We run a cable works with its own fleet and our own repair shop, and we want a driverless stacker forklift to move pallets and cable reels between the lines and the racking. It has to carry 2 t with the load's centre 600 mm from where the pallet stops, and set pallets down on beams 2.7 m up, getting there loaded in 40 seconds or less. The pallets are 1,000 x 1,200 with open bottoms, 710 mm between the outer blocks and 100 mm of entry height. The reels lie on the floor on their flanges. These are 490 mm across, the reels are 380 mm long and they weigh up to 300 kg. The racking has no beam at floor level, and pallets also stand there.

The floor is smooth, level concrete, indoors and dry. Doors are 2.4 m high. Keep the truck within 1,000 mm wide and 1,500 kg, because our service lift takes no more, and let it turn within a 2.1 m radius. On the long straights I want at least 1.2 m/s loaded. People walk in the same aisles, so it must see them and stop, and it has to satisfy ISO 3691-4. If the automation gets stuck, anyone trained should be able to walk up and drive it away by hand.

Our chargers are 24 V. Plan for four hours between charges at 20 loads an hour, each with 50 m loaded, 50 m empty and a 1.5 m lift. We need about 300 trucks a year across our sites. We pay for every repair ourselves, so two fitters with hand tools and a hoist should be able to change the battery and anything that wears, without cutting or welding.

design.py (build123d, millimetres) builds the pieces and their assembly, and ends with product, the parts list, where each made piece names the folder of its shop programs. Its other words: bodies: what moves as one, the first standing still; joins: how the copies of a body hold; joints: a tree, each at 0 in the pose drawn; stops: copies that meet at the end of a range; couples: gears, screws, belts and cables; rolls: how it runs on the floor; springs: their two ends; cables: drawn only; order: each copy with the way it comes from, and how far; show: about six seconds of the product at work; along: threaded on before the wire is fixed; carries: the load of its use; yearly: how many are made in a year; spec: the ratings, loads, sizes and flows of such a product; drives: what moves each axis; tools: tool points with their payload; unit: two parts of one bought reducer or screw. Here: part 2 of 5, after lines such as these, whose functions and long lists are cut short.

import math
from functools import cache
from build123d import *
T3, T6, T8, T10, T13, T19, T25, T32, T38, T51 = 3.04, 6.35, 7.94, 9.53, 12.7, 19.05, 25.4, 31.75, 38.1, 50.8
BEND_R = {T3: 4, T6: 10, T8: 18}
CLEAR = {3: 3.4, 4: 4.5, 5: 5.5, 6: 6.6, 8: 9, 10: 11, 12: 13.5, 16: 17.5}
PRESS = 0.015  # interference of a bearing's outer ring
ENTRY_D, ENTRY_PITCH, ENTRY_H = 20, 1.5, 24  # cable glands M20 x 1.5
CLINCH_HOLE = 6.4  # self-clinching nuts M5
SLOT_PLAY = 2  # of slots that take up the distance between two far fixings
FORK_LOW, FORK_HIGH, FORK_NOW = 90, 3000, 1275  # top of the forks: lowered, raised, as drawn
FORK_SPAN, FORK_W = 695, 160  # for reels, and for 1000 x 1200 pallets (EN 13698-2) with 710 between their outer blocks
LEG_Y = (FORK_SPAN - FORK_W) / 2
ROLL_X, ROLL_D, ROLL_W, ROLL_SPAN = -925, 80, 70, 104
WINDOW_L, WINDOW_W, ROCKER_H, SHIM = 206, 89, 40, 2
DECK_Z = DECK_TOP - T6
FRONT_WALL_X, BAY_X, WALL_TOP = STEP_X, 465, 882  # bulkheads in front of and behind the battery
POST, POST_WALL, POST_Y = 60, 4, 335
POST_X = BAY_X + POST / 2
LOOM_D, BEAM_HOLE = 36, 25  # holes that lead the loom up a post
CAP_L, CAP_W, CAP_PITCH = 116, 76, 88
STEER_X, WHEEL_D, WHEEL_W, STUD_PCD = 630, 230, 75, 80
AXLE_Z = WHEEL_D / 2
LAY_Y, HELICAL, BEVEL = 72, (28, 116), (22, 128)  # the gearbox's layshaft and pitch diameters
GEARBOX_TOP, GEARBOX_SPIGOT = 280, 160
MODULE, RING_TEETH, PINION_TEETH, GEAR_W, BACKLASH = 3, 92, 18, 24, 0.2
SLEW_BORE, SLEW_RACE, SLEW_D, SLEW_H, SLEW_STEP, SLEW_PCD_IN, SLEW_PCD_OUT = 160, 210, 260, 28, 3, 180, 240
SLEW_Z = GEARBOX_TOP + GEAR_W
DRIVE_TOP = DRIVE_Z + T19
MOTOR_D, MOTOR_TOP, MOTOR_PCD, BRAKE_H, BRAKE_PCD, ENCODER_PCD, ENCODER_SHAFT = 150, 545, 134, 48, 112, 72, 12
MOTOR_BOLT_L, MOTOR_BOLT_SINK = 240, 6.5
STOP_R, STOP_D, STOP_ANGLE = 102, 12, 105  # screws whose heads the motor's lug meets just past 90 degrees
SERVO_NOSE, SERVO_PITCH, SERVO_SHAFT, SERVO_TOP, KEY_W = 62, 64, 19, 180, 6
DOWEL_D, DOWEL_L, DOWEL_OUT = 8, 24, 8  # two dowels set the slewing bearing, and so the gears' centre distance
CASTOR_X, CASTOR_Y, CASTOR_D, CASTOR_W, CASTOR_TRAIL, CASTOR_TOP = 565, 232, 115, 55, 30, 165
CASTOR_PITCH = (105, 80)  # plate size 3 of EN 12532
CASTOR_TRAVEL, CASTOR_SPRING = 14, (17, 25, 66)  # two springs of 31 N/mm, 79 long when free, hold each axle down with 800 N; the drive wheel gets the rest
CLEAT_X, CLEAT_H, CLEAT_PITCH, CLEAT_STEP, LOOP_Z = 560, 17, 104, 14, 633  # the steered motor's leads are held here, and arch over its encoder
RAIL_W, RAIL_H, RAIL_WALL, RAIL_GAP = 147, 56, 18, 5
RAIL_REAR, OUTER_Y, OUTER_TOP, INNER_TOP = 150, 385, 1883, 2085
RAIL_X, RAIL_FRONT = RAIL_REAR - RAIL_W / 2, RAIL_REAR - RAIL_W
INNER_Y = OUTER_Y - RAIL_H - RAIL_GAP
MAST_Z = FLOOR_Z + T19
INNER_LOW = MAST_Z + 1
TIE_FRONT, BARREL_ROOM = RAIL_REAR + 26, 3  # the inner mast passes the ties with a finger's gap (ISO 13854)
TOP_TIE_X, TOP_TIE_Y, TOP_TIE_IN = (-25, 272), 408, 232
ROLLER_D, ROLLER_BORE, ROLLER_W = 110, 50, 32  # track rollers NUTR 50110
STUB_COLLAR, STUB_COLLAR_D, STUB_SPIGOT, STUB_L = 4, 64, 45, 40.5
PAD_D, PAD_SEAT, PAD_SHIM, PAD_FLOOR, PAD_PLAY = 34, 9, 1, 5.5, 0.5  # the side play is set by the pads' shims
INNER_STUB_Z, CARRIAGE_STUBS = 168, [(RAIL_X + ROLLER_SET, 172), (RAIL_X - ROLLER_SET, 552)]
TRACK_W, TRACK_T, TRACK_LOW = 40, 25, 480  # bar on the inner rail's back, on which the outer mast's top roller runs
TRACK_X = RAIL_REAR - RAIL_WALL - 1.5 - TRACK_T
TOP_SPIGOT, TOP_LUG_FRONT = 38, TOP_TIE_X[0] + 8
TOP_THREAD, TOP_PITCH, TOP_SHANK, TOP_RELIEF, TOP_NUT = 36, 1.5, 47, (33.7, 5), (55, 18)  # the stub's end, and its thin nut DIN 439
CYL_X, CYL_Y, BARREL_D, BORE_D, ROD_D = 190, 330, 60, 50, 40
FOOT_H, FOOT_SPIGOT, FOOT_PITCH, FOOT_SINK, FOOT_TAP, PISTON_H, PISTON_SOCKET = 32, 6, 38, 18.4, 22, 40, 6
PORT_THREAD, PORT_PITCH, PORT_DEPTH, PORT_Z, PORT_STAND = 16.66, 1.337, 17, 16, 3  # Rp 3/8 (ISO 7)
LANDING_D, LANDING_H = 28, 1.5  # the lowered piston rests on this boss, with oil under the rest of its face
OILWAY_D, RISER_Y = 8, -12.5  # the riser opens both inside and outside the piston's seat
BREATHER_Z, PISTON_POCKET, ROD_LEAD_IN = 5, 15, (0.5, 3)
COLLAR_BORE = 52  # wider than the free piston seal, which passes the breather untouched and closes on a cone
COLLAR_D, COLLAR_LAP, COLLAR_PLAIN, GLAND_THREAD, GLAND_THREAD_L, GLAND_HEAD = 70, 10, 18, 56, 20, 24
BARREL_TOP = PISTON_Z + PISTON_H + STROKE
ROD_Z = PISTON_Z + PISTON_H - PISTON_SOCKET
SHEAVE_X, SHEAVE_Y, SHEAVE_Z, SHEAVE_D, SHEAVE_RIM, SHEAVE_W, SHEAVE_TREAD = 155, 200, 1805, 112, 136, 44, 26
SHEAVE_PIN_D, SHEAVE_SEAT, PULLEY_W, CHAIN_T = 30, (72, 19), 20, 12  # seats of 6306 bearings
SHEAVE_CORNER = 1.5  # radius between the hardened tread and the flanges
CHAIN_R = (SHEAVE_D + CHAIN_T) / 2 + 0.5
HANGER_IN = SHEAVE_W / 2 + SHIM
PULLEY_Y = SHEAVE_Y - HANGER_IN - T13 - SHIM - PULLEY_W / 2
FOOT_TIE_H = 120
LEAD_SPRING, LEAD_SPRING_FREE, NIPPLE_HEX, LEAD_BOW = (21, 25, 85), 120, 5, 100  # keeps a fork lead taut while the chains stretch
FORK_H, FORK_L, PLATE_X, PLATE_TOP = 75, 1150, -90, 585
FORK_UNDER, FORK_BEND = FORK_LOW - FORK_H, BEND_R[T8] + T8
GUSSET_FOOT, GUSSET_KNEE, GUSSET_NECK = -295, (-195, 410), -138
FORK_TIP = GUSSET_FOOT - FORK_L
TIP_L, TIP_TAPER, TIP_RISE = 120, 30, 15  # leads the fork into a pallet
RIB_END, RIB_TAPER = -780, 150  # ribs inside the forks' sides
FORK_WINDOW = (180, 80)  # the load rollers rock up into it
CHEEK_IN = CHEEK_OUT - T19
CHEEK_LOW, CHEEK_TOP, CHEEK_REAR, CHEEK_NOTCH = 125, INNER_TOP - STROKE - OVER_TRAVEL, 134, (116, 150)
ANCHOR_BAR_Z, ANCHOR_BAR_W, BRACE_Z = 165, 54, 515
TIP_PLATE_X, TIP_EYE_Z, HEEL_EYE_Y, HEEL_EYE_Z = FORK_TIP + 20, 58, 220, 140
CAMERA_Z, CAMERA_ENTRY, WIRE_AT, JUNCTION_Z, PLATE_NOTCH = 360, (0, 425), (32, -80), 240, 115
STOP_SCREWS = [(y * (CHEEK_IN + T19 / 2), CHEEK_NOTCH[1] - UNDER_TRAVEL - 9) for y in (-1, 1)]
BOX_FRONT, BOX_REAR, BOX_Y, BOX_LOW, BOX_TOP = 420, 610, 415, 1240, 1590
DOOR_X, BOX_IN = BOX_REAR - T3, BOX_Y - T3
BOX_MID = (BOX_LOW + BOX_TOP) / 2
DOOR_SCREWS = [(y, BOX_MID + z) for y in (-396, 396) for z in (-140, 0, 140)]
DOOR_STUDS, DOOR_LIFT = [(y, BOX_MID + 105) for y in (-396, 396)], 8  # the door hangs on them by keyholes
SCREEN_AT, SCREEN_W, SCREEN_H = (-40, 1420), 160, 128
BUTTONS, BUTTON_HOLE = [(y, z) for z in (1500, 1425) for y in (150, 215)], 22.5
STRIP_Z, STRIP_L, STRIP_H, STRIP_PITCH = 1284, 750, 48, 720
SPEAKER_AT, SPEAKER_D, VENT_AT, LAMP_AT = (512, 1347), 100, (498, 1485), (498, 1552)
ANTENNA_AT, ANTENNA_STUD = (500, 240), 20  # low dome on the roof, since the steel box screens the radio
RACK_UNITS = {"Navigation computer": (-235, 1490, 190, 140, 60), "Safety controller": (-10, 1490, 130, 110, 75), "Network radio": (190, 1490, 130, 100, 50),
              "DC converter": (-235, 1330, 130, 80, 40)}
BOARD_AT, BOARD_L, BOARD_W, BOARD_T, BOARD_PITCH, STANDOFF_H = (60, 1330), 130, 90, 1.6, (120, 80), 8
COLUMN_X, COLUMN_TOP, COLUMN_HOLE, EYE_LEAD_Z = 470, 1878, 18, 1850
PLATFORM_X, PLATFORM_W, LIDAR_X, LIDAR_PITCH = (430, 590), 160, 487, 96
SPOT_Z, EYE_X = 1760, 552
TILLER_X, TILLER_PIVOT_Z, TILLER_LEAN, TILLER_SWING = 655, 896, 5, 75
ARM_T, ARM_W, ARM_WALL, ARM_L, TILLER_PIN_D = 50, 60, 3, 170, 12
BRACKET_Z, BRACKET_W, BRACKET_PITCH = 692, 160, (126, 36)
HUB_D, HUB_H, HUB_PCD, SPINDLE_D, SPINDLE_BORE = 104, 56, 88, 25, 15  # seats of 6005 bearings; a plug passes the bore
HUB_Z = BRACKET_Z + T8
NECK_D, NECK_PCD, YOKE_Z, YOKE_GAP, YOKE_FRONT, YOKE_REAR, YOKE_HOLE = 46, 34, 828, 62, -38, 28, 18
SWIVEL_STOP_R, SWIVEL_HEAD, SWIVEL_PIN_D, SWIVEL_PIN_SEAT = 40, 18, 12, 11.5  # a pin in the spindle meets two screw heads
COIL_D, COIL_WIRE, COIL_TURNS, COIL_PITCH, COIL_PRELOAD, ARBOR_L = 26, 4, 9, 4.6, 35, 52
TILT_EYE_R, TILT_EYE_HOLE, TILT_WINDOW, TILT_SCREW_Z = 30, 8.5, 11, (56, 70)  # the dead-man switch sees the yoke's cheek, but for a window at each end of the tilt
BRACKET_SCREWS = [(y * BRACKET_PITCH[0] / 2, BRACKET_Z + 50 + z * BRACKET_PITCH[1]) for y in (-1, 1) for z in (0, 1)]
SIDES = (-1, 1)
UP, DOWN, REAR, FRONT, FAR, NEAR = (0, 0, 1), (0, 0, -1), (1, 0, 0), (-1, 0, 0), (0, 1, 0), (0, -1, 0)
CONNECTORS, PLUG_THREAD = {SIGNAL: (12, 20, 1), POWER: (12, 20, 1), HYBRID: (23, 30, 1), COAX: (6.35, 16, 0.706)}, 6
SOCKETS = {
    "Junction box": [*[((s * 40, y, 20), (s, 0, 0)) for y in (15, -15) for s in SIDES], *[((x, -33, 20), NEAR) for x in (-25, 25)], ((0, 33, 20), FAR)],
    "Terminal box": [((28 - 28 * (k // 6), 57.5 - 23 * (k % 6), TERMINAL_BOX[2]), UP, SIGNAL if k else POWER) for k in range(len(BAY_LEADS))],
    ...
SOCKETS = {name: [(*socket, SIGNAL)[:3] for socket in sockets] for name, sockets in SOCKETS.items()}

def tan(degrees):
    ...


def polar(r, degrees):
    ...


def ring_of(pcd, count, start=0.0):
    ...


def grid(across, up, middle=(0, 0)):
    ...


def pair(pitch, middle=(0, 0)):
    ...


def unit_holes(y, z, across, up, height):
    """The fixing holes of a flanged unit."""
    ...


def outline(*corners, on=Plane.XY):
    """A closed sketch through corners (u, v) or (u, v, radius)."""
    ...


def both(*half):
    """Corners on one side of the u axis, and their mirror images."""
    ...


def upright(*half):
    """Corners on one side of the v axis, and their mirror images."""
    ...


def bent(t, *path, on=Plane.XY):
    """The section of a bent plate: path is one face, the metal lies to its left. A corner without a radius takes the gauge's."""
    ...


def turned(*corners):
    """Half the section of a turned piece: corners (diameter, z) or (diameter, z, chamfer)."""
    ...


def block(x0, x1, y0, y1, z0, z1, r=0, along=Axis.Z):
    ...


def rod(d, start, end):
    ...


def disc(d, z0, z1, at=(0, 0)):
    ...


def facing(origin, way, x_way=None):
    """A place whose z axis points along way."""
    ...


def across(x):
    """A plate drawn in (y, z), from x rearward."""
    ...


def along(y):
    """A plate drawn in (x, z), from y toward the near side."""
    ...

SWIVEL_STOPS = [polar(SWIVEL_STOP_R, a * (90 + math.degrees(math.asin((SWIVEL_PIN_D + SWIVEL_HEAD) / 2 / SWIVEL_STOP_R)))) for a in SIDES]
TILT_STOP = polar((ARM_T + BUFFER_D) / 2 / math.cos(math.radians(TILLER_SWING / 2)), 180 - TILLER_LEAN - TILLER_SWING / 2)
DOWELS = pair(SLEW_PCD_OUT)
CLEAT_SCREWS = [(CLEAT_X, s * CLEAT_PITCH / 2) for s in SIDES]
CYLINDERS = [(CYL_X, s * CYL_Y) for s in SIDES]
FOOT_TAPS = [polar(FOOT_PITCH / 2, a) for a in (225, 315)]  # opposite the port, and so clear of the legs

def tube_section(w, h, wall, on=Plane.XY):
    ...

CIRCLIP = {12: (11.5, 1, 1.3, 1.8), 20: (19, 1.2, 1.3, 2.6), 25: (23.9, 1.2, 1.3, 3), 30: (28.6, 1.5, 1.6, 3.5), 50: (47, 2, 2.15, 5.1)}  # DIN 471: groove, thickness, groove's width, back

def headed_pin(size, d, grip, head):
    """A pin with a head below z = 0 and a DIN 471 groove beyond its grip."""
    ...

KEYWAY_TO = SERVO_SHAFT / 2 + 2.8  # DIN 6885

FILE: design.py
@cache
def make_top_tie():
    front, rear = TOP_TIE_X
    edge, room = OUTER_Y - RAIL_H + 2, CYL_Y + COLLAR_D / 2 + 3
    with BuildPart() as tie:
        extrude(outline(*both((TOP_TIE_IN, room, 30), (RAIL_REAR, room), (RAIL_REAR, OUTER_Y), (RAIL_FRONT, OUTER_Y), (RAIL_FRONT, edge),
            (front, edge, 6), (front, TOP_TIE_Y, 25), (rear, TOP_TIE_Y, 60))), T25)
    return tie.part


@cache
def make_barrel_stay():
    """Keeps a cylinder from buckling, and leaves it room to follow the mast's head."""
    front, step = RAIL_REAR + 3, OUTER_Y - RAIL_H + 2
    with BuildPart() as stay:
        extrude(outline((RAIL_REAR, step), (front, step - 6), (front, CYL_Y - 42, 30), (CYL_X + 42, CYL_Y - 42, 38), (CYL_X + 42, OUTER_Y, 45),
            (RAIL_REAR, OUTER_Y)), T10)
        with Locations((CYL_X, CYL_Y)):
            Hole((BARREL_D + BARREL_ROOM) / 2)
    return stay.part


@cache
def make_mast_head():
    with BuildPart() as head:
        extrude(outline(*both((85, CHEEK_IN - 40, 30), (RAIL_FRONT - 8, CHEEK_IN - 10, 10), (RAIL_FRONT - 8, INNER_Y + 8, 8),
            (TRACK_X - 45, INNER_Y + 8, 20), (TRACK_X - 10, INNER_Y + TRACK_W + 6, 20), (CYL_X + 34, INNER_Y + TRACK_W + 6, 28))), T32)
        with Locations(*CYLINDERS):
            Hole(CLEAR[16] / 2)
    return head.part


@cache
def make_foot_tie():
    with BuildPart() as tie:
        extrude(outline(*upright((INNER_Y - RAIL_H, INNER_LOW), (INNER_Y - RAIL_H, INNER_LOW + FOOT_TIE_H))), T13)
        with Locations(*STOP_SCREWS):
            Hole(12 / 2)
    return tie.part


@cache
def make_sheave_hanger():
    top = INNER_TOP - SHEAVE_Z
    with BuildPart() as hanger:
        extrude(outline(*upright((34, -36, 27), (55, top))), T13)
        Hole(SHEAVE_PIN_D / 2 + 0.15)
    return hanger.part


def mast_stub(spigot, length, edge):
    """Carries a mast roller and the side pad; its spigot lies below z = 0."""
    groove, _, width, _ = CIRCLIP[ROLLER_BORE]
    d, seat, floor = ROLLER_BORE - 0.02, STUB_COLLAR + ROLLER_W, STUB_L - PAD_SEAT
    with BuildPart() as stub:
        revolve(turned((0, -length), (spigot - 0.1, -length, edge), (spigot - 0.1, 0), (STUB_COLLAR_D, 0), (STUB_COLLAR_D, STUB_COLLAR, 0.5),
            (d, STUB_COLLAR), (d, seat), (groove, seat), (groove, seat + width), (d, seat + width), (d, STUB_L, 0.8), (PAD_D, STUB_L, 0.4),
            (PAD_D, floor), (0, floor)), Axis.Z)
        with Locations((0, 0, floor)):
            Hole(5 / 2, 11)
    return stub.part


@cache
def make_roller_stub():
    """Fills its hole in rail or cheek. It is welded on both sides, and the weld in its bevel is ground flush for the carriage's pads."""
    return mast_stub(STUB_SPIGOT, RAIL_WALL, 4)


@cache
def make_top_stub():
    """Its nut bears straight on the lug, and is tightened to 530 N m."""
    neck, start = TOP_RELIEF[0], -RAIL_WALL - TOP_RELIEF[1]
    with BuildPart() as stub:
        add(mast_stub(TOP_SPIGOT, RAIL_WALL, 0.5))
        revolve(turned((0, -TOP_SHANK), (TOP_THREAD, -TOP_SHANK, 1.2), (TOP_THREAD, start), (neck, start), (neck, -RAIL_WALL), (0, -RAIL_WALL)), Axis.Z)
    return stub.part


PAD_H = RAIL_GAP + RAIL_H - RAIL_WALL - PAD_PLAY - STUB_L + PAD_SEAT - PAD_SHIM


@cache
def make_side_pad():
    with BuildPart() as pad:
        revolve(turned((CLEAR[5], 0), (PAD_D - 0.1, 0, 0.6), (PAD_D - 0.1, PAD_H, 1), (10.5, PAD_H), (10.5, PAD_FLOOR), (CLEAR[5], PAD_FLOOR)), Axis.Z)
    return pad.part


@cache
def make_sheave():
    w, tread, seat, land = SHEAVE_W / 2, SHEAVE_TREAD / 2, SHEAVE_SEAT[0] - 2 * PRESS, SHEAVE_W / 2 - SHEAVE_SEAT[1]
    with BuildPart() as sheave:
        revolve(turned((seat, -w, 0.8), (SHEAVE_RIM, -w, 1), (SHEAVE_RIM, -tread), (SHEAVE_D, -tread), (SHEAVE_D, tread), (SHEAVE_RIM, tread),
            (SHEAVE_RIM, w, 1), (seat, w, 0.8),
                       (seat, land), (65, land), (65, -land), (seat, -land)), Axis.Z)
        fillet([e for e in sheave.edges().filter_by(GeomType.CIRCLE) if abs(2 * e.radius - SHEAVE_D) < 0.01], SHEAVE_CORNER)
    return sheave.part


PULLEY_D = 2 * CHAIN_R - 9


@cache
def make_cable_pulley():
    w, rim = PULLEY_W / 2, SHEAVE_RIM - 2
    with BuildPart() as pulley:
        revolve(turned((SHEAVE_PIN_D + 0.2, -w, 0.5), (rim, -w, 1), (rim, -6), (PULLEY_D, -6), (PULLEY_D, 6), (rim, 6), (rim, w, 1),
            (SHEAVE_PIN_D + 0.2, w, 0.5)), Axis.Z)
    return pulley.part


SHEAVE_GRIP = 2 * (HANGER_IN + T13) + SHIM + PULLEY_W + 0.8


@cache
def make_sheave_pin():
    return headed_pin(SHEAVE_PIN_D, SHEAVE_PIN_D - 0.02, SHEAVE_GRIP, 38)


@cache
def make_lead_spring():
    return ring(*LEAD_SPRING)


# ======== Lift cylinders ========

BARREL_L = BARREL_TOP - MAST_Z - FOOT_H
RISER_Z = PORT_Z - OILWAY_D / 2 - 1


@cache
def make_barrel():
    drop, length = ROD_LEAD_IN
    with BuildPart() as barrel:
        revolve(turned((BORE_D, 0), (BARREL_D, 0), (BARREL_D, BARREL_L), (BORE_D + 2 * drop, BARREL_L), (BORE_D, BARREL_L - length)), Axis.Z)
    return barrel.part


@cache
def make_cylinder_foot():
    top = FOOT_H + FOOT_SPIGOT
    floor = top - LANDING_H
    with BuildPart() as foot:
        revolve(turned((0, 0), (BARREL_D, 0, 1), (BARREL_D, FOOT_H, 2), (BORE_D - 0.3, FOOT_H), (BORE_D - 0.3, floor, 1), (LANDING_D, floor),
            (LANDING_D, top), (0, top)), Axis.Z)
        add(rod(PORT_THREAD, (0, BARREL_D / 2 - PORT_DEPTH, PORT_Z), (0, BARREL_D, PORT_Z)), mode=Mode.SUBTRACT)
        add([rod(OILWAY_D, (0, RISER_Y, PORT_Z), (0, BARREL_D / 2, PORT_Z)), rod(OILWAY_D, (0, RISER_Y, RISER_Z), (0, RISER_Y, top))], mode=Mode.SUBTRACT)
        with Locations(*FOOT_TAPS):
            Hole(8 / 2, FOOT_TAP)
    return foot.part


@cache
def make_cylinder_collar():
    top, relief = COLLAR_PLAIN + GLAND_THREAD_L, GLAND_THREAD + 0.5
    with BuildPart() as collar:
        revolve(turned((BARREL_D + 0.2, -COLLAR_LAP, 0.5), (COLLAR_D, -COLLAR_LAP, 1), (COLLAR_D, top, 1), (GLAND_THREAD, top),
            (GLAND_THREAD, COLLAR_PLAIN + 4), (relief, COLLAR_PLAIN + 4), (relief, COLLAR_PLAIN),
                       (COLLAR_BORE, COLLAR_PLAIN, 0.8), (COLLAR_BORE, ROD_LEAD_IN[1]), (BORE_D, 0), (BARREL_D + 0.2, 0)), Axis.Z)
        add(rod(3, (0, 0, BREATHER_Z), (COLLAR_D, 0, BREATHER_Z)), mode=Mode.SUBTRACT)  # breather above the piston
    return collar.part


ROD_SEAL, WIPER, PISTON_SEAL, GUIDE_RING, GLAND_RING = (48, 4, 10.3), (48, 15, 19.15), (42, 12, 18.3), (47, 22, 31.7), (48, -27, -23.7)  # grooves: diameter, from, to


def groove(d, spec, upward):
    root, low, high = spec
    return [(d, low), (root, low), (root, high), (d, high)][::1 if upward else -1]


@cache
def make_gland():
    low, nose, bore = -COLLAR_PLAIN - GLAND_THREAD_L, COLLAR_BORE - 0.1, ROD_D + 0.1
    with BuildPart() as gland:
        revolve(turned((bore, low, 0.5), (47, low, 0.5), (47, low + BREATHER_Z + 2), (nose, low + BREATHER_Z + 2, 0.8),
            *groove(nose, GLAND_RING, True), (nose, 1 - GLAND_THREAD_L), (GLAND_THREAD, 1 - GLAND_THREAD_L, 1.3), (GLAND_THREAD, -4), (53, -4),
            (53, 0), (COLLAR_D, 0),
                       (COLLAR_D, GLAND_HEAD, 1.5), (bore, GLAND_HEAD, 1), *groove(bore, WIPER, False), *groove(bore, ROD_SEAL, False)), Axis.Z)
        with Locations(*[(*p, GLAND_HEAD) for p in pair(58)]):
            Hole(5 / 2, 6)  # for a pin spanner
    return gland.part


@cache
def make_piston():
    d, seat = BORE_D - 0.5, PISTON_H - PISTON_SOCKET
    with BuildPart() as piston:
        revolve(turned((22, 0), (d, 0, 1), *groove(d, PISTON_SEAL, True), *groove(d, GUIDE_RING, True), (d, PISTON_H, 0.5),
            (ROD_D + 0.05, PISTON_H, 0.5), (ROD_D + 0.05, seat),
                       (CLEAR[12], seat), (CLEAR[12], PISTON_POCKET), (22, PISTON_POCKET)), Axis.Z)
    return piston.part


ROD_L = INNER_TOP - ROD_Z


@cache
def make_piston_rod():
    drop, length = ROD_LEAD_IN
    with BuildPart() as bar:
        revolve(turned((0, 0), (ROD_D - 2 * drop, 0), (ROD_D, length), (ROD_D, ROD_L - length), (ROD_D - 2 * drop, ROD_L), (0, ROD_L)), Axis.Z)
        Hole(12 / 2, 28)
        with Locations((0, 0, ROD_L)):
            Hole(16 / 2, 34)
    return bar.part


# ======== Carriage ========

FORK_FLAT, TIP_ROOT, TIP_ANGLE = FORK_W / 2 - FORK_BEND, FORK_TIP + TIP_L, math.degrees(math.atan(TIP_TAPER / TIP_L))


def tip_flap():
    """Folded down on a slanted line at the fork's tip; the notch behind it is welded shut."""
    root = Plane(origin=(TIP_ROOT, FORK_FLAT, 0), x_dir=polar(1, 90 + TIP_ANGLE), z_dir=polar(1, TIP_ANGLE))
    notch, end = 3, TIP_L - 3
    with BuildPart() as flap:
        extrude(bent(T8, (FORK_BEND, FORK_UNDER), (FORK_BEND, FORK_LOW), (-5, FORK_LOW), on=root.offset(-end)), end - notch)
        extrude(outline((notch, FORK_UNDER), (end, FORK_UNDER), (end, FORK_UNDER + TIP_RISE), on=Plane(root.origin, -root.z_dir, root.x_dir)), FORK_W,
            both=True, mode=Mode.SUBTRACT)
    return flap.part


@cache
def make_fork():
    w, flap = FORK_W / 2, tip_flap()
    with BuildPart() as fork:
        extrude(bent(T8, (w, FORK_UNDER), (w, FORK_LOW), (-w, FORK_LOW), (-w, FORK_UNDER), on=Plane.YZ.offset(TIP_ROOT)), PLATE_X - TIP_ROOT)
        extrude(outline(*both((TIP_ROOT, FORK_FLAT), (FORK_TIP, FORK_FLAT - TIP_TAPER)), on=Plane.XY.offset(FORK_LOW)), -T8)
        add([flap, flap.mirror(Plane.XZ)])
        with BuildSketch(Plane.XY.offset(FORK_LOW)):
            with Locations((ROLL_X, 0)):
                RectangleRounded(*FORK_WINDOW, 10)
        extrude(amount=-T8, mode=Mode.SUBTRACT)
    return fork.part


@cache
def make_tip_plate():
    w = FORK_FLAT - (TIP_ROOT - TIP_PLATE_X) * tan(TIP_ANGLE) + BEND_R[T8] / math.cos(math.radians(TIP_ANGLE))
    with BuildPart() as plate:
        extrude(outline(*upright((w, FORK_UNDER + TIP_RISE), (w, FORK_LOW - T8, BEND_R[T8] + 1.5))), T6)
        with Locations((0, TIP_EYE_Z)):
            Hole(18.5 / 2)
    return plate.part


@cache
def make_fork_rib():
    top = FORK_LOW - FORK_BEND
    with BuildPart() as rib:
        extrude(outline((PLATE_X, FORK_UNDER), (PLATE_X, top), (RIB_END + RIB_TAPER, top), (RIB_END, FORK_UNDER + 15, 4), (RIB_END, FORK_UNDER, 4)), T6)
    return rib.part


@cache
def make_fork_gusset():
    with BuildPart() as gusset:
        extrude(outline((PLATE_X, FORK_UNDER), (PLATE_X, PLATE_TOP - 10), (GUSSET_NECK, PLATE_TOP - 20, 10), (GUSSET_NECK, GUSSET_KNEE[1] + 10, 8),
            (*GUSSET_KNEE, 10), (GUSSET_FOOT, FORK_LOW, 20), (GUSSET_FOOT, FORK_UNDER, 4)), T8)
    return gusset.part


@cache
def make_carriage_plate():
    out, leg_in, leg_out = LEG_Y + FORK_W / 2 + T8, LEG_Y - FORK_W / 2 + T8, LEG_Y + FORK_W / 2 - T8
    with BuildPart() as plate:
        extrude(outline(*upright((leg_in - 60, PLATE_NOTCH, 15), (leg_in - 22, FORK_UNDER, 4), (leg_in, FORK_UNDER), (leg_in, FORK_LOW - T8, 12),
            (leg_out, FORK_LOW - T8, 12), (leg_out, FORK_UNDER), (out, FORK_UNDER), (out, PLATE_TOP, 10))), T19)
        with Locations(*[(s * HEEL_EYE_Y, HEEL_EYE_Z) for s in SIDES]):
            Hole(18.5 / 2)
        with Locations(CAMERA_ENTRY):
            Hole(ENTRY_D / 2)
        with Locations(*pair(110, (0, CAMERA_Z)), *unit_holes(0, JUNCTION_Z, 110, 70, 0)):
            Hole(5 / 2)
    return plate.part


PLATE_REAR = PLATE_X + T19


@cache
def make_carriage_cheek():
    notch_x, notch_z = CHEEK_NOTCH
    with BuildPart() as cheek:
        extrude(outline((PLATE_REAR, CHEEK_LOW), (notch_x, CHEEK_LOW, 3), (notch_x, notch_z, 3), (CHEEK_REAR, notch_z, 1), (CHEEK_REAR, CHEEK_TOP, 10),
            (RAIL_X - 40, CHEEK_TOP, 10), (RAIL_FRONT, PLATE_TOP - 10, 10), (PLATE_REAR, PLATE_TOP - 10)), T19)
        with Locations(*CARRIAGE_STUBS):
            Hole(STUB_SPIGOT / 2)
    return cheek.part


@cache
def make_anchor_bar():
    with BuildPart() as bar:
        with BuildSketch():
            Rectangle(ANCHOR_BAR_W, 2 * CHEEK_IN)
        extrude(amount=T25)
        with Locations(*[(0, s * SHEAVE_Y) for s in SIDES]):
            Hole(CLEAR[16] / 2)
        with Locations(*[(0, s * PULLEY_Y) for s in SIDES]):
            Hole(ENTRY_D / 2)
    return bar.part


@cache
def make_carriage_brace():
    with BuildPart() as brace:
        extrude(outline(*both((PLATE_REAR, CHEEK_IN), (55, CHEEK_IN))), T10)
        with Locations(WIRE_AT):
            Hole(6 / 2)
    return brace.part


# ======== Control box and sensor column ========

BOX_SCREWS = [p for s in SIDES for p in grid(CAP_PITCH, CAP_W - 30, (POST_X, s * POST_Y))]


@cache
def make_box_shell():
    with BuildPart() as shell:
        extrude(bent(T3, (DOOR_X, BOX_TOP), (BOX_FRONT, BOX_TOP), (BOX_FRONT, BOX_LOW), (DOOR_X, BOX_LOW), on=Plane.XZ), BOX_IN, both=True)
        with Locations(*[(*p, BOX_LOW) for p in BOX_SCREWS]):
            Hole(CLEAR[8] / 2, 5)
        with Locations(*[(POST_X, s * POST_Y, BOX_LOW) for s in SIDES], (COLUMN_X, 0, BOX_TOP)):
            Hole(LOOM_D / 2, 5)
        with Locations((*ANTENNA_AT, BOX_TOP)):
            Hole(BUTTON_HOLE / 2, 5)
    return shell.part


def box_end():
    """The far end of the box, with the flange that takes the door."""
    edge, r = DOOR_X - 11, BEND_R[T3] + T3
    with BuildPart() as end:
        extrude(outline((BOX_FRONT, BOX_LOW, r), (edge, BOX_LOW), (edge, BOX_TOP), (BOX_FRONT, BOX_TOP, r), on=Plane.XZ.offset(-BOX_Y)), T3)
        extrude(bent(T3, (DOOR_X, BOX_Y - 32), (DOOR_X, BOX_Y), (edge - 5, BOX_Y), on=Plane.XY.offset(BOX_LOW + 6)), BOX_TOP - BOX_LOW - 12)
        with Locations(*[across(DOOR_X) * Pos(*p) for p in DOOR_SCREWS + DOOR_STUDS if p[0] > 0]):
            Hole(CLINCH_HOLE / 2, 5)
        with BuildSketch(Plane.XZ.offset(-BOX_Y)):
            with Locations(VENT_AT):
                with GridLocations(0, 12, 1, 6):
                    SlotOverall(60, 6)
        extrude(amount=T3, mode=Mode.SUBTRACT)
        with Locations(along(BOX_Y) * Pos(*LAMP_AT)):
            Hole(BUTTON_HOLE / 2, 5)
    return end.part


SPEAKER_SCREWS = [(SPEAKER_AT[0] + x, SPEAKER_AT[1] + z) for x, z in ring_of(SPEAKER_D + 10, 4, 45)]


@cache
def make_near_box_end():
    with BuildPart() as end:
        add(box_end().mirror(Plane.XZ))
        with Locations(along(-BOX_Y) * Pos(*SPEAKER_AT)):
            Hole(SPEAKER_D / 2 - 5, 5)
        with Locations(*[along(-BOX_Y) * Pos(*p) for p in SPEAKER_SCREWS]):
            Hole(3 / 2, 5)
    return end.part


@cache
def make_far_box_end():
    return box_end()


SCREEN_SCREWS = grid(SCREEN_W - 12, SCREEN_H - 12, SCREEN_AT)


@cache
def make_box_door():
    with BuildPart() as door:
        with BuildSketch():
            with Locations((0, BOX_MID)):
                RectangleRounded(2 * BOX_Y, BOX_TOP - BOX_LOW, 4)
            with Locations(SCREEN_AT):
                RectangleRounded(SCREEN_W - 26, SCREEN_H - 26, 2, mode=Mode.SUBTRACT)
            for y, z in DOOR_STUDS:
                SlotCenterPoint((y, z - DOOR_LIFT / 2), (y, z), 4.4, mode=Mode.SUBTRACT)
                with Locations((y, z - DOOR_LIFT)):
                    Circle(8 / 2, mode=Mode.SUBTRACT)
        extrude(amount=T3)
        with Locations(*DOOR_SCREWS):
            Hole(CLEAR[5] / 2)
        with Locations(*BUTTONS):
            Hole(BUTTON_HOLE / 2)
        with Locations(*SCREEN_SCREWS, *pair(STRIP_PITCH, (0, STRIP_Z))):
            Hole(3 / 2)
        with Locations((200, STRIP_Z)):
            Hole(14 / 2)
    return door.part


BOARD_SCREWS = grid(*BOARD_PITCH, BOARD_AT)


@cache
def make_mounting_plate():
    with BuildPart() as plate:
        with BuildSketch():
            with Locations((0, BOX_MID)):
                Rectangle(2 * BOX_IN, BOX_TOP - BOX_LOW - 50)
        extrude(amount=T6)
        with Locations(*[p for unit in RACK_UNITS.values() for p in unit_holes(*unit)]):
            Hole(5 / 2)
        with Locations(*BOARD_SCREWS):
            Hole(3 / 2)
    return plate.part


@cache
def make_io_board():
    with BuildPart() as board:
        with BuildSketch():
            RectangleRounded(BOARD_L, BOARD_W, 3)
        extrude(amount=BOARD_T)
        with Locations(*grid(*BOARD_PITCH)):
            Hole(3.2 / 2)
    return board.part


SPOT_SCREWS = [(0, SPOT_Z + z) for z in (-48, 48)]


@cache
def make_column():
    with BuildPart() as column:
        extrude(tube_section(POST, POST, POST_WALL), COLUMN_TOP - BOX_TOP)
        with Locations(*[across(POST / 2) * Pos(y, z - BOX_TOP) for y, z in SPOT_SCREWS]):
            Hole(4 / 2, 6)
        with Locations(across(POST / 2) * Pos(0, SPOT_Z - BOX_TOP), across(POST / 2) * Pos(0, EYE_LEAD_Z - BOX_TOP)):
            Hole(COLUMN_HOLE / 2, 6)
    return column.part


@cache
def make_platform():
    with BuildPart() as platform:
        extrude(outline(*both((PLATFORM_X[0], PLATFORM_W / 2, 12), (PLATFORM_X[1], PLATFORM_W / 2, 25))), T6)
        with Locations((COLUMN_X, 0)):
            Hole(24 / 2)
        with Locations(*grid(LIDAR_PITCH - 12, LIDAR_PITCH, (LIDAR_X, 0)), *[(EYE_X, s * 55) for s in SIDES]):
            Hole(5 / 2)
    return platform.part


# ======== Tiller ========

@cache
def make_tiller_bracket():
    with BuildPart() as bracket:
        extrude(bent(T8, (BAY_X, DECK_Z - 4), (BAY_X, BRACKET_Z), (TILLER_X + 60, BRACKET_Z), on=Plane.XZ), BRACKET_W / 2, both=True)
        extrude(outline(*both((BAY_X - 1, BRACKET_W / 2), (TILLER_X + 60, BRACKET_W / 2, 50))), DECK_Z, mode=Mode.INTERSECT)
        with Locations(*[across(BAY_X) * Pos(*p) for p in BRACKET_SCREWS]):
            Hole(CLEAR[8] / 2, 10)
        with Locations((TILLER_X, 0, HUB_Z)):
            Hole(44 / 2, 10)
            with Locations(*ring_of(HUB_PCD, 4, 45)):
                Hole(CLEAR[6] / 2, 10)
            with Locations(*pair(64)):
                Hole(4 / 2, 10)
        with BuildSketch(Plane.XY.offset(BRACKET_Z)):
            with Locations((CLEAT_X, 0)):
                RectangleRounded(18, CLEAT_PITCH - 24, 6)
        extrude(amount=T8, mode=Mode.SUBTRACT)
        with Locations(*[(*p, HUB_Z) for p in CLEAT_SCREWS]):
            Hole(5 / 2, 10)
    return bracket.part


@cache
def make_tiller_hub():
    seat = 47 - PRESS  # 6005 bearings
    with BuildPart() as hub:
        revolve(turned((seat, 0, 0.8), (HUB_D, 0, 1), (HUB_D, HUB_H, 1), (seat, HUB_H, 0.8), (seat, HUB_H - 12), (42, HUB_H - 12), (42, 12),
            (seat, 12)), Axis.Z)
        with Locations(*ring_of(HUB_PCD, 4, 45)):
            Hole(6 / 2, 17)
        with Locations(*[(*p, HUB_H) for p in SWIVEL_STOPS]):
            Hole(12 / 2, 27)
    return hub.part


SPINDLE_PIN_Z, SWIVEL_PIN_HOLE = HUB_H + 10, SWIVEL_PIN_D - 0.03


@cache
def make_tiller_spindle():
    top, seat = YOKE_Z - HUB_Z, SPINDLE_D + 0.01
    root, _, width, _ = CIRCLIP[SPINDLE_D]
    with BuildPart() as spindle:
        revolve(turned((SPINDLE_BORE, -26, 0.5), (seat, -26, 1), (seat, -width), (root, -width), (root, 0), (seat, 0), (seat, HUB_H), (31, HUB_H),
            (31, HUB_H + 1), (NECK_D, HUB_H + 1, 0.5), (NECK_D, top, 0.5),
                       (YOKE_HOLE + 3, top, 0.5), (YOKE_HOLE + 3, top - 4), (SPINDLE_BORE, top - 4, 0.5)), Axis.Z)
        with Locations(*[(*p, top) for p in ring_of(NECK_PCD, 4, 45)]):
            Hole(6 / 2, 15)
        with Locations(facing((NECK_D / 2, 0, SPINDLE_PIN_Z), REAR)):
            Hole(SWIVEL_PIN_HOLE / 2, SWIVEL_PIN_SEAT)
    return spindle.part


PIVOT_H = TILLER_PIVOT_Z - YOKE_Z
YOKE_Y = YOKE_GAP / 2 + T6
TILLER_GRIP = 2 * YOKE_Y + 0.8
COIL_L = COIL_TURNS * COIL_PITCH


@cache
def make_yoke_base():
    with BuildPart() as base:
        extrude(outline(*both((YOKE_FRONT, YOKE_GAP / 2), (YOKE_REAR, YOKE_GAP / 2))), T10)
        Hole(YOKE_HOLE / 2)
        with Locations(*ring_of(NECK_PCD, 4, 45)):
            Hole(CLEAR[6] / 2)
        with Locations((-COIL_D / 2, COIL_L / 2)):
            Hole(CLEAR[COIL_WIRE] / 2)  # anchors the spring's leg
    return base.part


@cache
def make_yoke_cheek():
    r = TILT_EYE_R + 14
    with BuildPart() as cheek:
        extrude(outline((YOKE_FRONT, 0, 3), (YOKE_REAR, 0, 3), (r, PIVOT_H - 10, 30), (r, PIVOT_H + r, 40), (YOKE_FRONT - 12, PIVOT_H + r, 12)), T6)
        with Locations((0, PIVOT_H)):
            with Locations((0, 0), TILT_STOP):
                Hole(TILLER_PIN_D / 2)
            with Locations(*[polar(TILT_EYE_R, 90 - TILLER_LEAN - tilt) for tilt in (0, TILLER_SWING)]):
                Hole(TILT_WINDOW / 2)
    return cheek.part


ARM_FOOT = 24  # the mitred foot's middle lies this far under the pivot
GRIP_SCREW_Z = (ARM_L - 15, ARM_L - 40)


@cache
def make_tiller_arm():
    with BuildPart() as arm:
        extrude(tube_section(ARM_T, ARM_W, ARM_WALL, Plane.XY.offset(ARM_L)), -ARM_L - 3 * ARM_FOOT)
        split(bisect_by=Plane(origin=(0, 0, -ARM_FOOT), z_dir=(-1, 0, 1)))
        with Locations(along(0)):
            Hole(TILLER_PIN_D / 2)
        with Locations(*[across(-ARM_T / 2) * Pos(0, z) for z in GRIP_SCREW_Z]):
            Hole(CLEAR[6] / 2, 5)
        with Locations(facing((0, ARM_W / 2, TILT_EYE_R), FAR)):
            Hole(TILT_EYE_HOLE / 2, 5)
        with Locations(*[facing((0, ARM_W / 2, z), FAR) for z in TILT_SCREW_Z]):
            Hole(CLEAR[3] / 2, 5)
    return arm.part


@cache
def make_tiller_pin():
    return headed_pin(TILLER_PIN_D, TILLER_PIN_D - 0.06, TILLER_GRIP, 18)


COIL_ENDS = (180 - TILLER_LEAN + 9.2, 180)  # where the legs leave the coil, as seen from the near side
COIL_LEGS = (45, PIVOT_H - 1)  # one lies on the arm's wall, the other stands in the yoke's base


def spring_leg(k):
    """Root and tip of the arm's leg (0) or the yoke's (1), about the tiller's pivot."""
    x, z = polar(COIL_D / 2, COIL_ENDS[k])
    dx, dz = polar(COIL_LEGS[k], COIL_ENDS[k] + (90 if k else -90))
    y = (k - 0.5) * COIL_L
    return (x, y, z), (x + dx, y, z + dz)


@cache
def make_tiller_spring():
    with BuildPart() as spring:
        with BuildSketch(Plane.XZ):
            Circle((COIL_D + COIL_WIRE) / 2)
            Circle((COIL_D - COIL_WIRE) / 2, mode=Mode.SUBTRACT)
        extrude(amount=(COIL_L + COIL_WIRE) / 2 + 0.05, both=True)
        add([rod(COIL_WIRE - 0.02, *spring_leg(k)) for k in (0, 1)])
    return spring.part


# ======== Standard parts ========

CAP_HEAD = {3: (5.5, 2.5), 4: (7, 3), 5: (8.5, 4), 6: (10, 5), 8: (13, 6), 10: (16, 8), 12: (18, 10), 16: (24, 14)}  # ISO 4762: head, key
BUTTON_HEAD = {3: (5.7, 1.65, 2), 4: (7.6, 2.2, 2.5), 5: (9.5, 2.75, 3), 6: (10.5, 3.3, 4)}  # ISO 7380: head, height, key
BEARINGS = {6204: (20, 28.6, 47, 14), 6306: (SHEAVE_PIN_D, 44.6, *SHEAVE_SEAT), 6005: (25, 32, 47, 12), "mast": (ROLLER_BORE, 68, ROLLER_D, ROLLER_W)}  # bore, inner ring, outside, width


def hexagon(across_flats, z):
    return outline(*ring_of(across_flats / math.cos(math.radians(30)), 6), on=Plane.XY.offset(z))


@cache
def cap_screw(d, length):
    head, key = CAP_HEAD[d]
    with BuildPart() as screw:
        revolve(turned((0, -length), (d, -length, 0.5), (d, 0), (head, 0), (head, d, d / 12), (0, d)), Axis.Z)
        extrude(hexagon(key, d), -0.55 * d, mode=Mode.SUBTRACT)
    return screw.part


@cache
def button_screw(d, length):
    head, high, key = BUTTON_HEAD[d]
    with BuildPart() as screw:
        revolve(turned((0, -length), (d, -length, 0.5), (d, 0), (head, 0), (head, 0.25 * high), (0.8 * head, 0.7 * high), (1.25 * key, high),
            (0, high)), Axis.Z)
        extrude(hexagon(key, high), -0.6 * high, mode=Mode.SUBTRACT)
    return screw.part


@cache
def flat_screw(d, length):
    with BuildPart() as screw:
        revolve(turned((0, -length), (d, -length, 0.6), (d, -0.62 * d), (2.24 * d, 0), (0, 0)), Axis.Z)
        extrude(hexagon(5, 0), -3.5, mode=Mode.SUBTRACT)
    return screw.part


@cache
def set_screw(d, length):
    with BuildPart() as screw:
        revolve(turned((0, -length), (d, -length, 0.45), (d, 0), (0, 0)), Axis.Z)
        extrude(hexagon(d / 2, 0), -0.58 * d, mode=Mode.SUBTRACT)
    return screw.part


@cache
def nut(d, across_flats, height, flange=0):
    with BuildPart() as piece:
        extrude(hexagon(across_flats, 0), height)
        if flange:
            add(disc(flange, 0, 2))
        Hole(d / 2)
    return piece.part


@cache
def ring(bore, outside, width, edge=0):
    with BuildPart() as piece:
        revolve(turned(*[(*c, edge)[:3 if edge else 2] for c in ((bore, 0), (outside, 0), (outside, width), (bore, width))]), Axis.Z)
    return piece.part


@cache
def dowel(d, length):
    with BuildPart() as pin:
        revolve(turned((0, 0), (d, 0, d / 10), (d, length, d / 10), (0, length)), Axis.Z)
    return pin.part


@cache
def circlip(size):
    root, thick, _, back = CIRCLIP[size]
    with BuildPart() as clip:
        with BuildSketch():
            with Locations((-back / 4, 0)):
                Circle(root / 2 + 0.75 * back)
            with Locations(*[polar(root / 2 + 0.5 * back, s * 16) for s in SIDES]):
                Circle(0.65 * back)
            Circle(root / 2, mode=Mode.SUBTRACT)
            Rectangle(size, size / 10, align=(Align.MIN, Align.CENTER), mode=Mode.SUBTRACT)
        extrude(amount=thick)
    return clip.part


def race(name, gap):
    _, inner, _, width = BEARINGS[name]
    return [(inner + gap - dip, z) for dip, z in ((0, 0), (0, width / 2 - 1), (2, width / 2), (0, width / 2 + 1), (0, width))]


@cache
def inner_ring(name):
    bore, _, _, width = BEARINGS[name]
    with BuildPart() as piece:
        revolve(turned((bore, width, 0.5), (bore, 0, 0.5), *race(name, 0)), Axis.Z)
    return piece.part


@cache
def outer_ring(name):
    _, _, outside, width = BEARINGS[name]
    with BuildPart() as piece:
        revolve(turned((outside, width, 0.5), (outside, 0, 0.5), *race(name, 0.1)), Axis.Z)
    return piece.part


def seal(spec, face, squeeze=0.15, stretch=0.0):
    """A ring that lies in a groove, drawn free: the face opposite squeezes it."""
    root, low, high = spec
    heel, lip = root * (1 - stretch), root + (face - root) / (1 - squeeze)
    return ring(min(heel, lip), max(heel, lip), 0.82 * (high - low) * (face - root) / (lip - heel))


@cache
def grommet(hole, wall):
    with BuildPart() as piece:
        revolve(turned((hole - 6, -3), (hole + 10, -3, 1), (hole + 10, 0), (hole, 0), (hole, wall), (hole + 10, wall), (hole + 10, wall + 3, 1),
            (hole - 6, wall + 3)), Axis.Z)
    return piece.part


@cache
def bush(hole, bore, wall):
    """A split snap bush with its flange below z = 0 and its barb beyond the wall."""
    neck, barb, reach = hole - 0.2, hole + 1, wall + 0.2
    with BuildPart() as piece:
        revolve(turned((bore, -1.5), (hole + 4, -1.5), (hole + 4, 0), (neck, 0), (neck, reach), (barb, reach), (neck - 0.6, reach + 2.5),
            (bore, reach + 2.5)), Axis.Z)
        add(block(0, hole, -2, 2, -2, reach + 3), mode=Mode.SUBTRACT)
    return piece.part


@cache
def make_cable_gland():
    """Opens lengthwise to take a lead with its plug on; its insert grips the sheath."""
    with BuildPart() as gland:
        revolve(turned((0, -10), (ENTRY_D, -10, 0.8), (ENTRY_D, 0), (22, 0), (22, ENTRY_H, 4), (0, ENTRY_H)), Axis.Z)
        for z, high in ((0, 5), (9, 9)):
            extrude(hexagon(24, z), high)
        add(disc(8.2, -11, ENTRY_H + 1), mode=Mode.SUBTRACT)
    return gland.part


@cache
def make_lead_nipple():
    """Guides a fork lead through the tie; its free end centres the spring."""
    with BuildPart() as nipple:
        add(disc(ENTRY_D, -10, NIPPLE_HEX + 10))
        extrude(hexagon(27, 0), NIPPLE_HEX)
        Hole(15 / 2)
    return nipple.part

@cache
def make_lead_clamp():
    """Grips a fork lead; the spring pushes on its flange."""
    with BuildPart() as clamp:
        revolve(turned((8, -10), (ENTRY_D, -10, 0.8), (ENTRY_D, 0), (28, 0), (28, 4), (18, 4), (18, ENTRY_H, 2), (8, ENTRY_H)), Axis.Z)
    return clamp.part


@cache
def make_door_stud():
    neck = T3 + 0.3
    with BuildPart() as stud:
        revolve(turned((0, -2.9), (CLINCH_HOLE, -2.9, 0.3), (CLINCH_HOLE, 0), (4, 0), (4, neck), (7, neck), (7, neck + 1.7, 0.6), (0, neck + 1.7)), Axis.Z)
    return stud.part


@cache
def make_clinch_nut():
    with BuildPart() as piece:
        revolve(turned((5, -0.9), (CLINCH_HOLE, -0.9), (CLINCH_HOLE, 0), (8.7, 0), (8.7, 2), (5, 2)), Axis.Z)
    return piece.part


@cache
def panel_device(thread, length, *head):
    """A threaded barrel behind the panel's face at z = 0, and the head's corners before it."""
    with BuildPart() as device:
        revolve(turned((0, -length), (thread - 3, -length), (thread - 3, 6 - length), (thread, 6 - length), (thread, 0), *head, (0, head[-1][1])), Axis.Z)
    return device.part


def unit(solids, cuts=(), holes=(), d=0):
    """A bought unit's outside from plain bodies, with its fixing holes along z."""
    with BuildPart() as piece:
        add(solids)
        if cuts:
            add(cuts, mode=Mode.SUBTRACT)
        if holes:
            box = piece.part.bounding_box()
            add([disc(d, box.min.Z, box.max.Z, p) for p in holes], mode=Mode.SUBTRACT)
    return piece.part


@cache
def socketed(name, shape):
    """A bought unit with its sockets."""
    return unit([shape], [facing(at, way) * disc(CONNECTORS[kind][0], -PLUG_THREAD - 1, 0) for at, way, kind in SOCKETS[name]])


@cache
def cable_plug(kind):
    d, length, _ = CONNECTORS[kind]
    with BuildPart() as plug:
        revolve(turned((0, -PLUG_THREAD), (d, -PLUG_THREAD, 0.5), (d, 0), (d + 2, 0), (d + 2, 0.45 * length, 0.6), (d, 0.45 * length), (d, 0.7 * length),
            (0.8 * d, length), (0, length)), Axis.Z)
    return plug.part


# ======== Bought running gear and drive ========

@cache
def make_load_roller():
    w, seat = ROLL_W / 2, 47 - PRESS
    with BuildPart() as roller:
        revolve(turned((seat, -w), (ROLL_D, -w, 3), (ROLL_D, w, 3), (seat, w), (seat, w - 14), (41, w - 14), (41, 14 - w), (seat, 14 - w)), Axis.Z)
    return roller.part


CASTOR_IN, CASTOR_SEAT = CASTOR_W / 2 + 0.3, CASTOR_D / 2 + 10.5
CASTOR_CROWN, CASTOR_SPRING_Y = CASTOR_SEAT + CASTOR_SPRING[2], CASTOR_IN + 6 + CASTOR_SPRING[1] / 2
CASTOR_RACE = CASTOR_CROWN + 10


@cache
def make_castor_mount():
    l, w = (pitch / 2 + 15 for pitch in CASTOR_PITCH)
    return unit([block(-l, l, -w, w, CASTOR_TOP - 8, CASTOR_TOP, 10), disc(76, CASTOR_RACE, CASTOR_TOP - 8), disc(30, CASTOR_CROWN - 0.2, CASTOR_RACE),
        disc(44, CASTOR_CROWN - 4, CASTOR_CROWN - 0.2)], holes=grid(*CASTOR_PITCH), d=CLEAR[8])


@cache
def make_castor_fork():
    """The axle slides in its slots; pegs under its ears centre the springs."""
    x, low, out, top = -CASTOR_TRAIL, CASTOR_D / 2 - 12, CASTOR_SPRING_Y + 13, CASTOR_RACE - 0.2
    with BuildPart() as fork:
        add([block(-44, 34, -CASTOR_IN - 5, CASTOR_IN + 5, CASTOR_CROWN, top), block(x - 13, x + 13, -out, out, CASTOR_CROWN, top, 10)])
        for y in (CASTOR_IN + 5, -CASTOR_IN):
            extrude(outline((-44, CASTOR_CROWN), (26, CASTOR_CROWN), (x + 20, low - 12, 10), (x - 22, low - 12, 10), on=Plane.XZ.offset(-y)), 5)
        add([disc(CASTOR_SPRING[0] - 1, CASTOR_CROWN - 8, CASTOR_CROWN, (x, s * CASTOR_SPRING_Y)) for s in SIDES])
        add([block(x - 12.1, x + 12.1, -out, out, low, CASTOR_SEAT + CASTOR_TRAVEL), disc(30.2, CASTOR_CROWN, CASTOR_RACE)], mode=Mode.SUBTRACT)
    return fork.part


@cache
def make_castor_axle():
    x, z, out = -CASTOR_TRAIL, CASTOR_D / 2, CASTOR_SPRING_Y + 12
    seats = [block(x - 12, x + 12, *sorted((s * (CASTOR_IN - 0.1), s * out)), z - 12, CASTOR_SEAT) for s in SIDES]
    return unit([rod(20, (x, 0.1 - CASTOR_IN, z), (x, CASTOR_IN - 0.1, z)), *seats,
        *[disc(CASTOR_SPRING[0] - 1, CASTOR_SEAT, CASTOR_SEAT + 8, (x, s * CASTOR_SPRING_Y)) for s in SIDES]])


@cache
def make_castor_wheel():
    w = CASTOR_W / 2
    with BuildPart() as wheel:
        revolve(turned((20.2, -w), (CASTOR_D, -w, 4), (CASTOR_D, w, 4), (20.2, w)), Axis.Z)
    return wheel.part


WEB_Y, HUB_Y = (-6, 8), 20  # the wheel's web and the back of the hub that it lies on


@cache
def make_drive_wheel():
    w = WHEEL_W / 2
    with BuildPart() as wheel:
        revolve(turned((45, WEB_Y[0], 1), (130, WEB_Y[0]), (160, -w), (WHEEL_D, -w, 5), (WHEEL_D, w, 5), (160, w), (130, WEB_Y[1]),
            (45, WEB_Y[1], 1)), Axis.Z)
        with Locations(*ring_of(STUD_PCD, 5, 90)):
            Hole(13 / 2)
    return wheel.part


def on_axle(d, y0, y1):
    return rod(d, (0, y0, AXLE_Z), (0, y1, AXLE_Z))


MOTOR_SCREWS = ring_of(MOTOR_PCD, 4, 45)


@cache
def make_gearbox_case():
    lay = (0, LAY_Y)
    return unit([on_axle(150, 44, 112), on_axle(76, HUB_Y + 2, 44), block(-46, 46, 44, 112, AXLE_Z, 236, 12), disc(204, 234, GEARBOX_TOP),
        disc(128, 234, GEARBOX_TOP, lay), disc(GEARBOX_SPIGOT - 0.06, GEARBOX_TOP, SLEW_Z + 4)],
                [on_axle(BEVEL[1] + 6, 50, 100), on_axle(40.2, 0, 106), disc(BEVEL[0] + 6, AXLE_Z, 206, lay), disc(20.2, 200, 266, lay),
                    disc(HELICAL[1] + 4, 239, 261, lay), disc(HELICAL[0] + 4, 239, 262), disc(30.2, 262, 320), disc(39, 283.8, 292.2),
                 *[disc(8, GEARBOX_TOP - 17, GEARBOX_TOP, p) for p in ring_of(SLEW_PCD_IN, 8, 22.5)],
                 *[disc(6, SLEW_Z - 14, SLEW_Z + 4, p) for p in MOTOR_SCREWS]])


@cache
def make_gearbox_output():
    studs = [rod(12, (x, WEB_Y[0] - 16, AXLE_Z + z), (x, WEB_Y[1], AXLE_Z + z)) for x, z in ring_of(STUD_PCD, 5, -90)]
    return unit([on_axle(108, WEB_Y[1], HUB_Y), on_axle(44.95, WEB_Y[0], WEB_Y[1]), on_axle(40, HUB_Y, 105.8),
        on_axle(BEVEL[1], 50.2, LAY_Y - BEVEL[0] / 2 - 0.3), *studs])


@cache
def make_gearbox_layshaft():
    return unit([disc(BEVEL[0], AXLE_Z + 42, AXLE_Z + 66, (0, LAY_Y)), disc(20, AXLE_Z + 66, 265.8, (0, LAY_Y)),
        disc(HELICAL[1] - 0.3, 239.2, 260.8, (0, LAY_Y))])


def flatted(d, z0, z1, less=0.0):
    return disc(d + less, z0, z1) & block(-d, 0.4 * d + less / 2, -d, d, z0, z1)


MOTOR_Z = SLEW_Z + 4


@cache
def make_gearbox_input():
    return unit([disc(HELICAL[0] - 0.3, 239.2, 262.2), disc(30, 262.2, MOTOR_Z), disc(38, 284, 292)], [flatted(19, MOTOR_Z - 32, MOTOR_Z)])


LUG_Z, TERMINAL_TOP, TERMINAL_R = DRIVE_TOP + 2, MOTOR_TOP - 15, 94


@cache
def make_motor_stator():
    r = MOTOR_D / 2
    return unit([disc(MOTOR_D, MOTOR_Z, MOTOR_TOP), block(r - 8, r + 36, -42, 42, TERMINAL_TOP - 70, TERMINAL_TOP, 14),
        block(r - 8, STOP_R + 4, -14, 14, LUG_Z, LUG_Z + 14, 3)],
                [disc(82, MOTOR_Z + 35, MOTOR_TOP - 35), disc(25.2, MOTOR_Z, MOTOR_TOP),
                    *[disc(11, MOTOR_TOP - MOTOR_BOLT_SINK, MOTOR_TOP, p) for p in MOTOR_SCREWS],
                 *[disc(6, MOTOR_TOP - 16, MOTOR_TOP, p) for p in ring_of(BRAKE_PCD, 3)]], MOTOR_SCREWS, CLEAR[6])


BRAKE_TOP = MOTOR_TOP + BRAKE_H


@cache
def make_motor_rotor():
    return unit([flatted(19, MOTOR_Z - 31, MOTOR_Z), disc(25, MOTOR_Z, MOTOR_TOP + 2), disc(81, MOTOR_Z + 35.2, MOTOR_TOP - 35.2),
        flatted(18, MOTOR_TOP + 2, MOTOR_TOP + 22), disc(ENCODER_SHAFT, MOTOR_TOP + 22, BRAKE_TOP + 24)])


@cache
def make_brake_body():
    return unit([disc(130, MOTOR_TOP, BRAKE_TOP)],
        [disc(98, MOTOR_TOP + 6, MOTOR_TOP + 16), disc(36, MOTOR_TOP, BRAKE_TOP),
            *[disc(4, BRAKE_TOP - 10, BRAKE_TOP, p) for p in ring_of(ENCODER_PCD, 2, 90)]], ring_of(BRAKE_PCD, 3), CLEAR[6])


@cache
def make_brake_disc():
    return unit([disc(95, MOTOR_TOP + 6.2, MOTOR_TOP + 15.8), disc(32, MOTOR_TOP + 2, MOTOR_TOP + 22)], [flatted(18, MOTOR_TOP, MOTOR_TOP + 22, 0.04)])


HUB_WALL, HUB_SCREW_Z = 6, 11


def shaft_sensor(shaft, pcd):
    """The housing; its hub's set screw is reached through the hole in its side."""
    return unit([disc(54, 0, 26), block(-8, 8, -pcd / 2 - 6, pcd / 2 + 6, 0, 3, 4)],
        [disc(shaft + 2 * HUB_WALL + 0.2, 0, 26), rod(5, (0, 0, HUB_SCREW_Z), (0, 30, HUB_SCREW_Z))], ring_of(pcd, 2, 90), CLEAR[4])


@cache
def sensor_hub(shaft):
    return unit([ring(shaft + 0.02, shaft + 2 * HUB_WALL, 26, 0.3)], [rod(4, (0, 0, HUB_SCREW_Z), (0, 30, HUB_SCREW_Z))])


@cache
def make_motor_encoder():
    return shaft_sensor(ENCODER_SHAFT, ENCODER_PCD)


@cache
def make_tiller_sensor():
    return shaft_sensor(SPINDLE_D, 64)


@cache
def make_slewing_inner():
    with BuildPart() as inner:
        revolve(turned((SLEW_BORE, 0, 1), (SLEW_RACE - 0.2, 0), (SLEW_RACE - 0.2, 11), (SLEW_RACE + 8, 15.5), (SLEW_RACE - 0.2, 20),
            (SLEW_RACE - 0.2, SLEW_H), (SLEW_BORE, SLEW_H, 1)), Axis.Z)
        with Locations(*[(*p, SLEW_H) for p in ring_of(SLEW_PCD_IN, 8, 22.5)]):
            CounterBoreHole(CLEAR[8] / 2, 7.5, 9)
    return inner.part


@cache
def make_slewing_outer():
    """One dowel stands in a hole, the other in a radial slot."""
    top, seat, depth = SLEW_STEP + SLEW_H, DOWEL_D + 0.02, DOWEL_OUT + 2
    with BuildPart() as outer:
        revolve(turned((SLEW_RACE, SLEW_STEP), (SLEW_D, SLEW_STEP, 1), (SLEW_D, top, 1), (SLEW_RACE, top), (SLEW_RACE, 20), (SLEW_RACE + 8.2, 15.5),
            (SLEW_RACE, 11)), Axis.Z)
        with Locations(*ring_of(SLEW_PCD_OUT, 8, 22.5)):
            Hole(8 / 2)
        with Locations((*DOWELS[0], top)):
            Hole(seat / 2, depth)
        with BuildSketch(Plane.XY.offset(top)):
            with Locations(DOWELS[1]):
                SlotOverall(seat + SLOT_PLAY, seat)
        extrude(amount=-depth, mode=Mode.SUBTRACT)
    return outer.part


SERVO_LOW = SLEW_Z + 4 - DRIVE_TOP  # from its flange
PINION_Z = GEARBOX_TOP + 1 - DRIVE_TOP


@cache
def make_servo_case():
    return unit([block(-40, 40, -40, 40, 0, 10, 8), disc(SERVO_NOSE - 0.03, SERVO_LOW, 0), disc(68, 10, 75),
        block(-30, 30, -30, 30, 75, SERVO_TOP, 16)], [disc(25.2, SERVO_LOW, 20), disc(44, 20, 60)], grid(SERVO_PITCH, SERVO_PITCH), CLEAR[6])


@cache
def make_servo_shaft():
    return unit([disc(SERVO_SHAFT - 0.02, PINION_Z + 0.5, PINION_Z + GEAR_W), disc(25, PINION_Z + GEAR_W, 20.2), disc(43, 20.2, 59.8),
        block(6, KEYWAY_TO - 0.3, 0.02 - KEY_W / 2, KEY_W / 2 - 0.02, PINION_Z + 2, PINION_Z + GEAR_W - 2)],
                [disc(6, PINION_Z, PINION_Z + 18)])
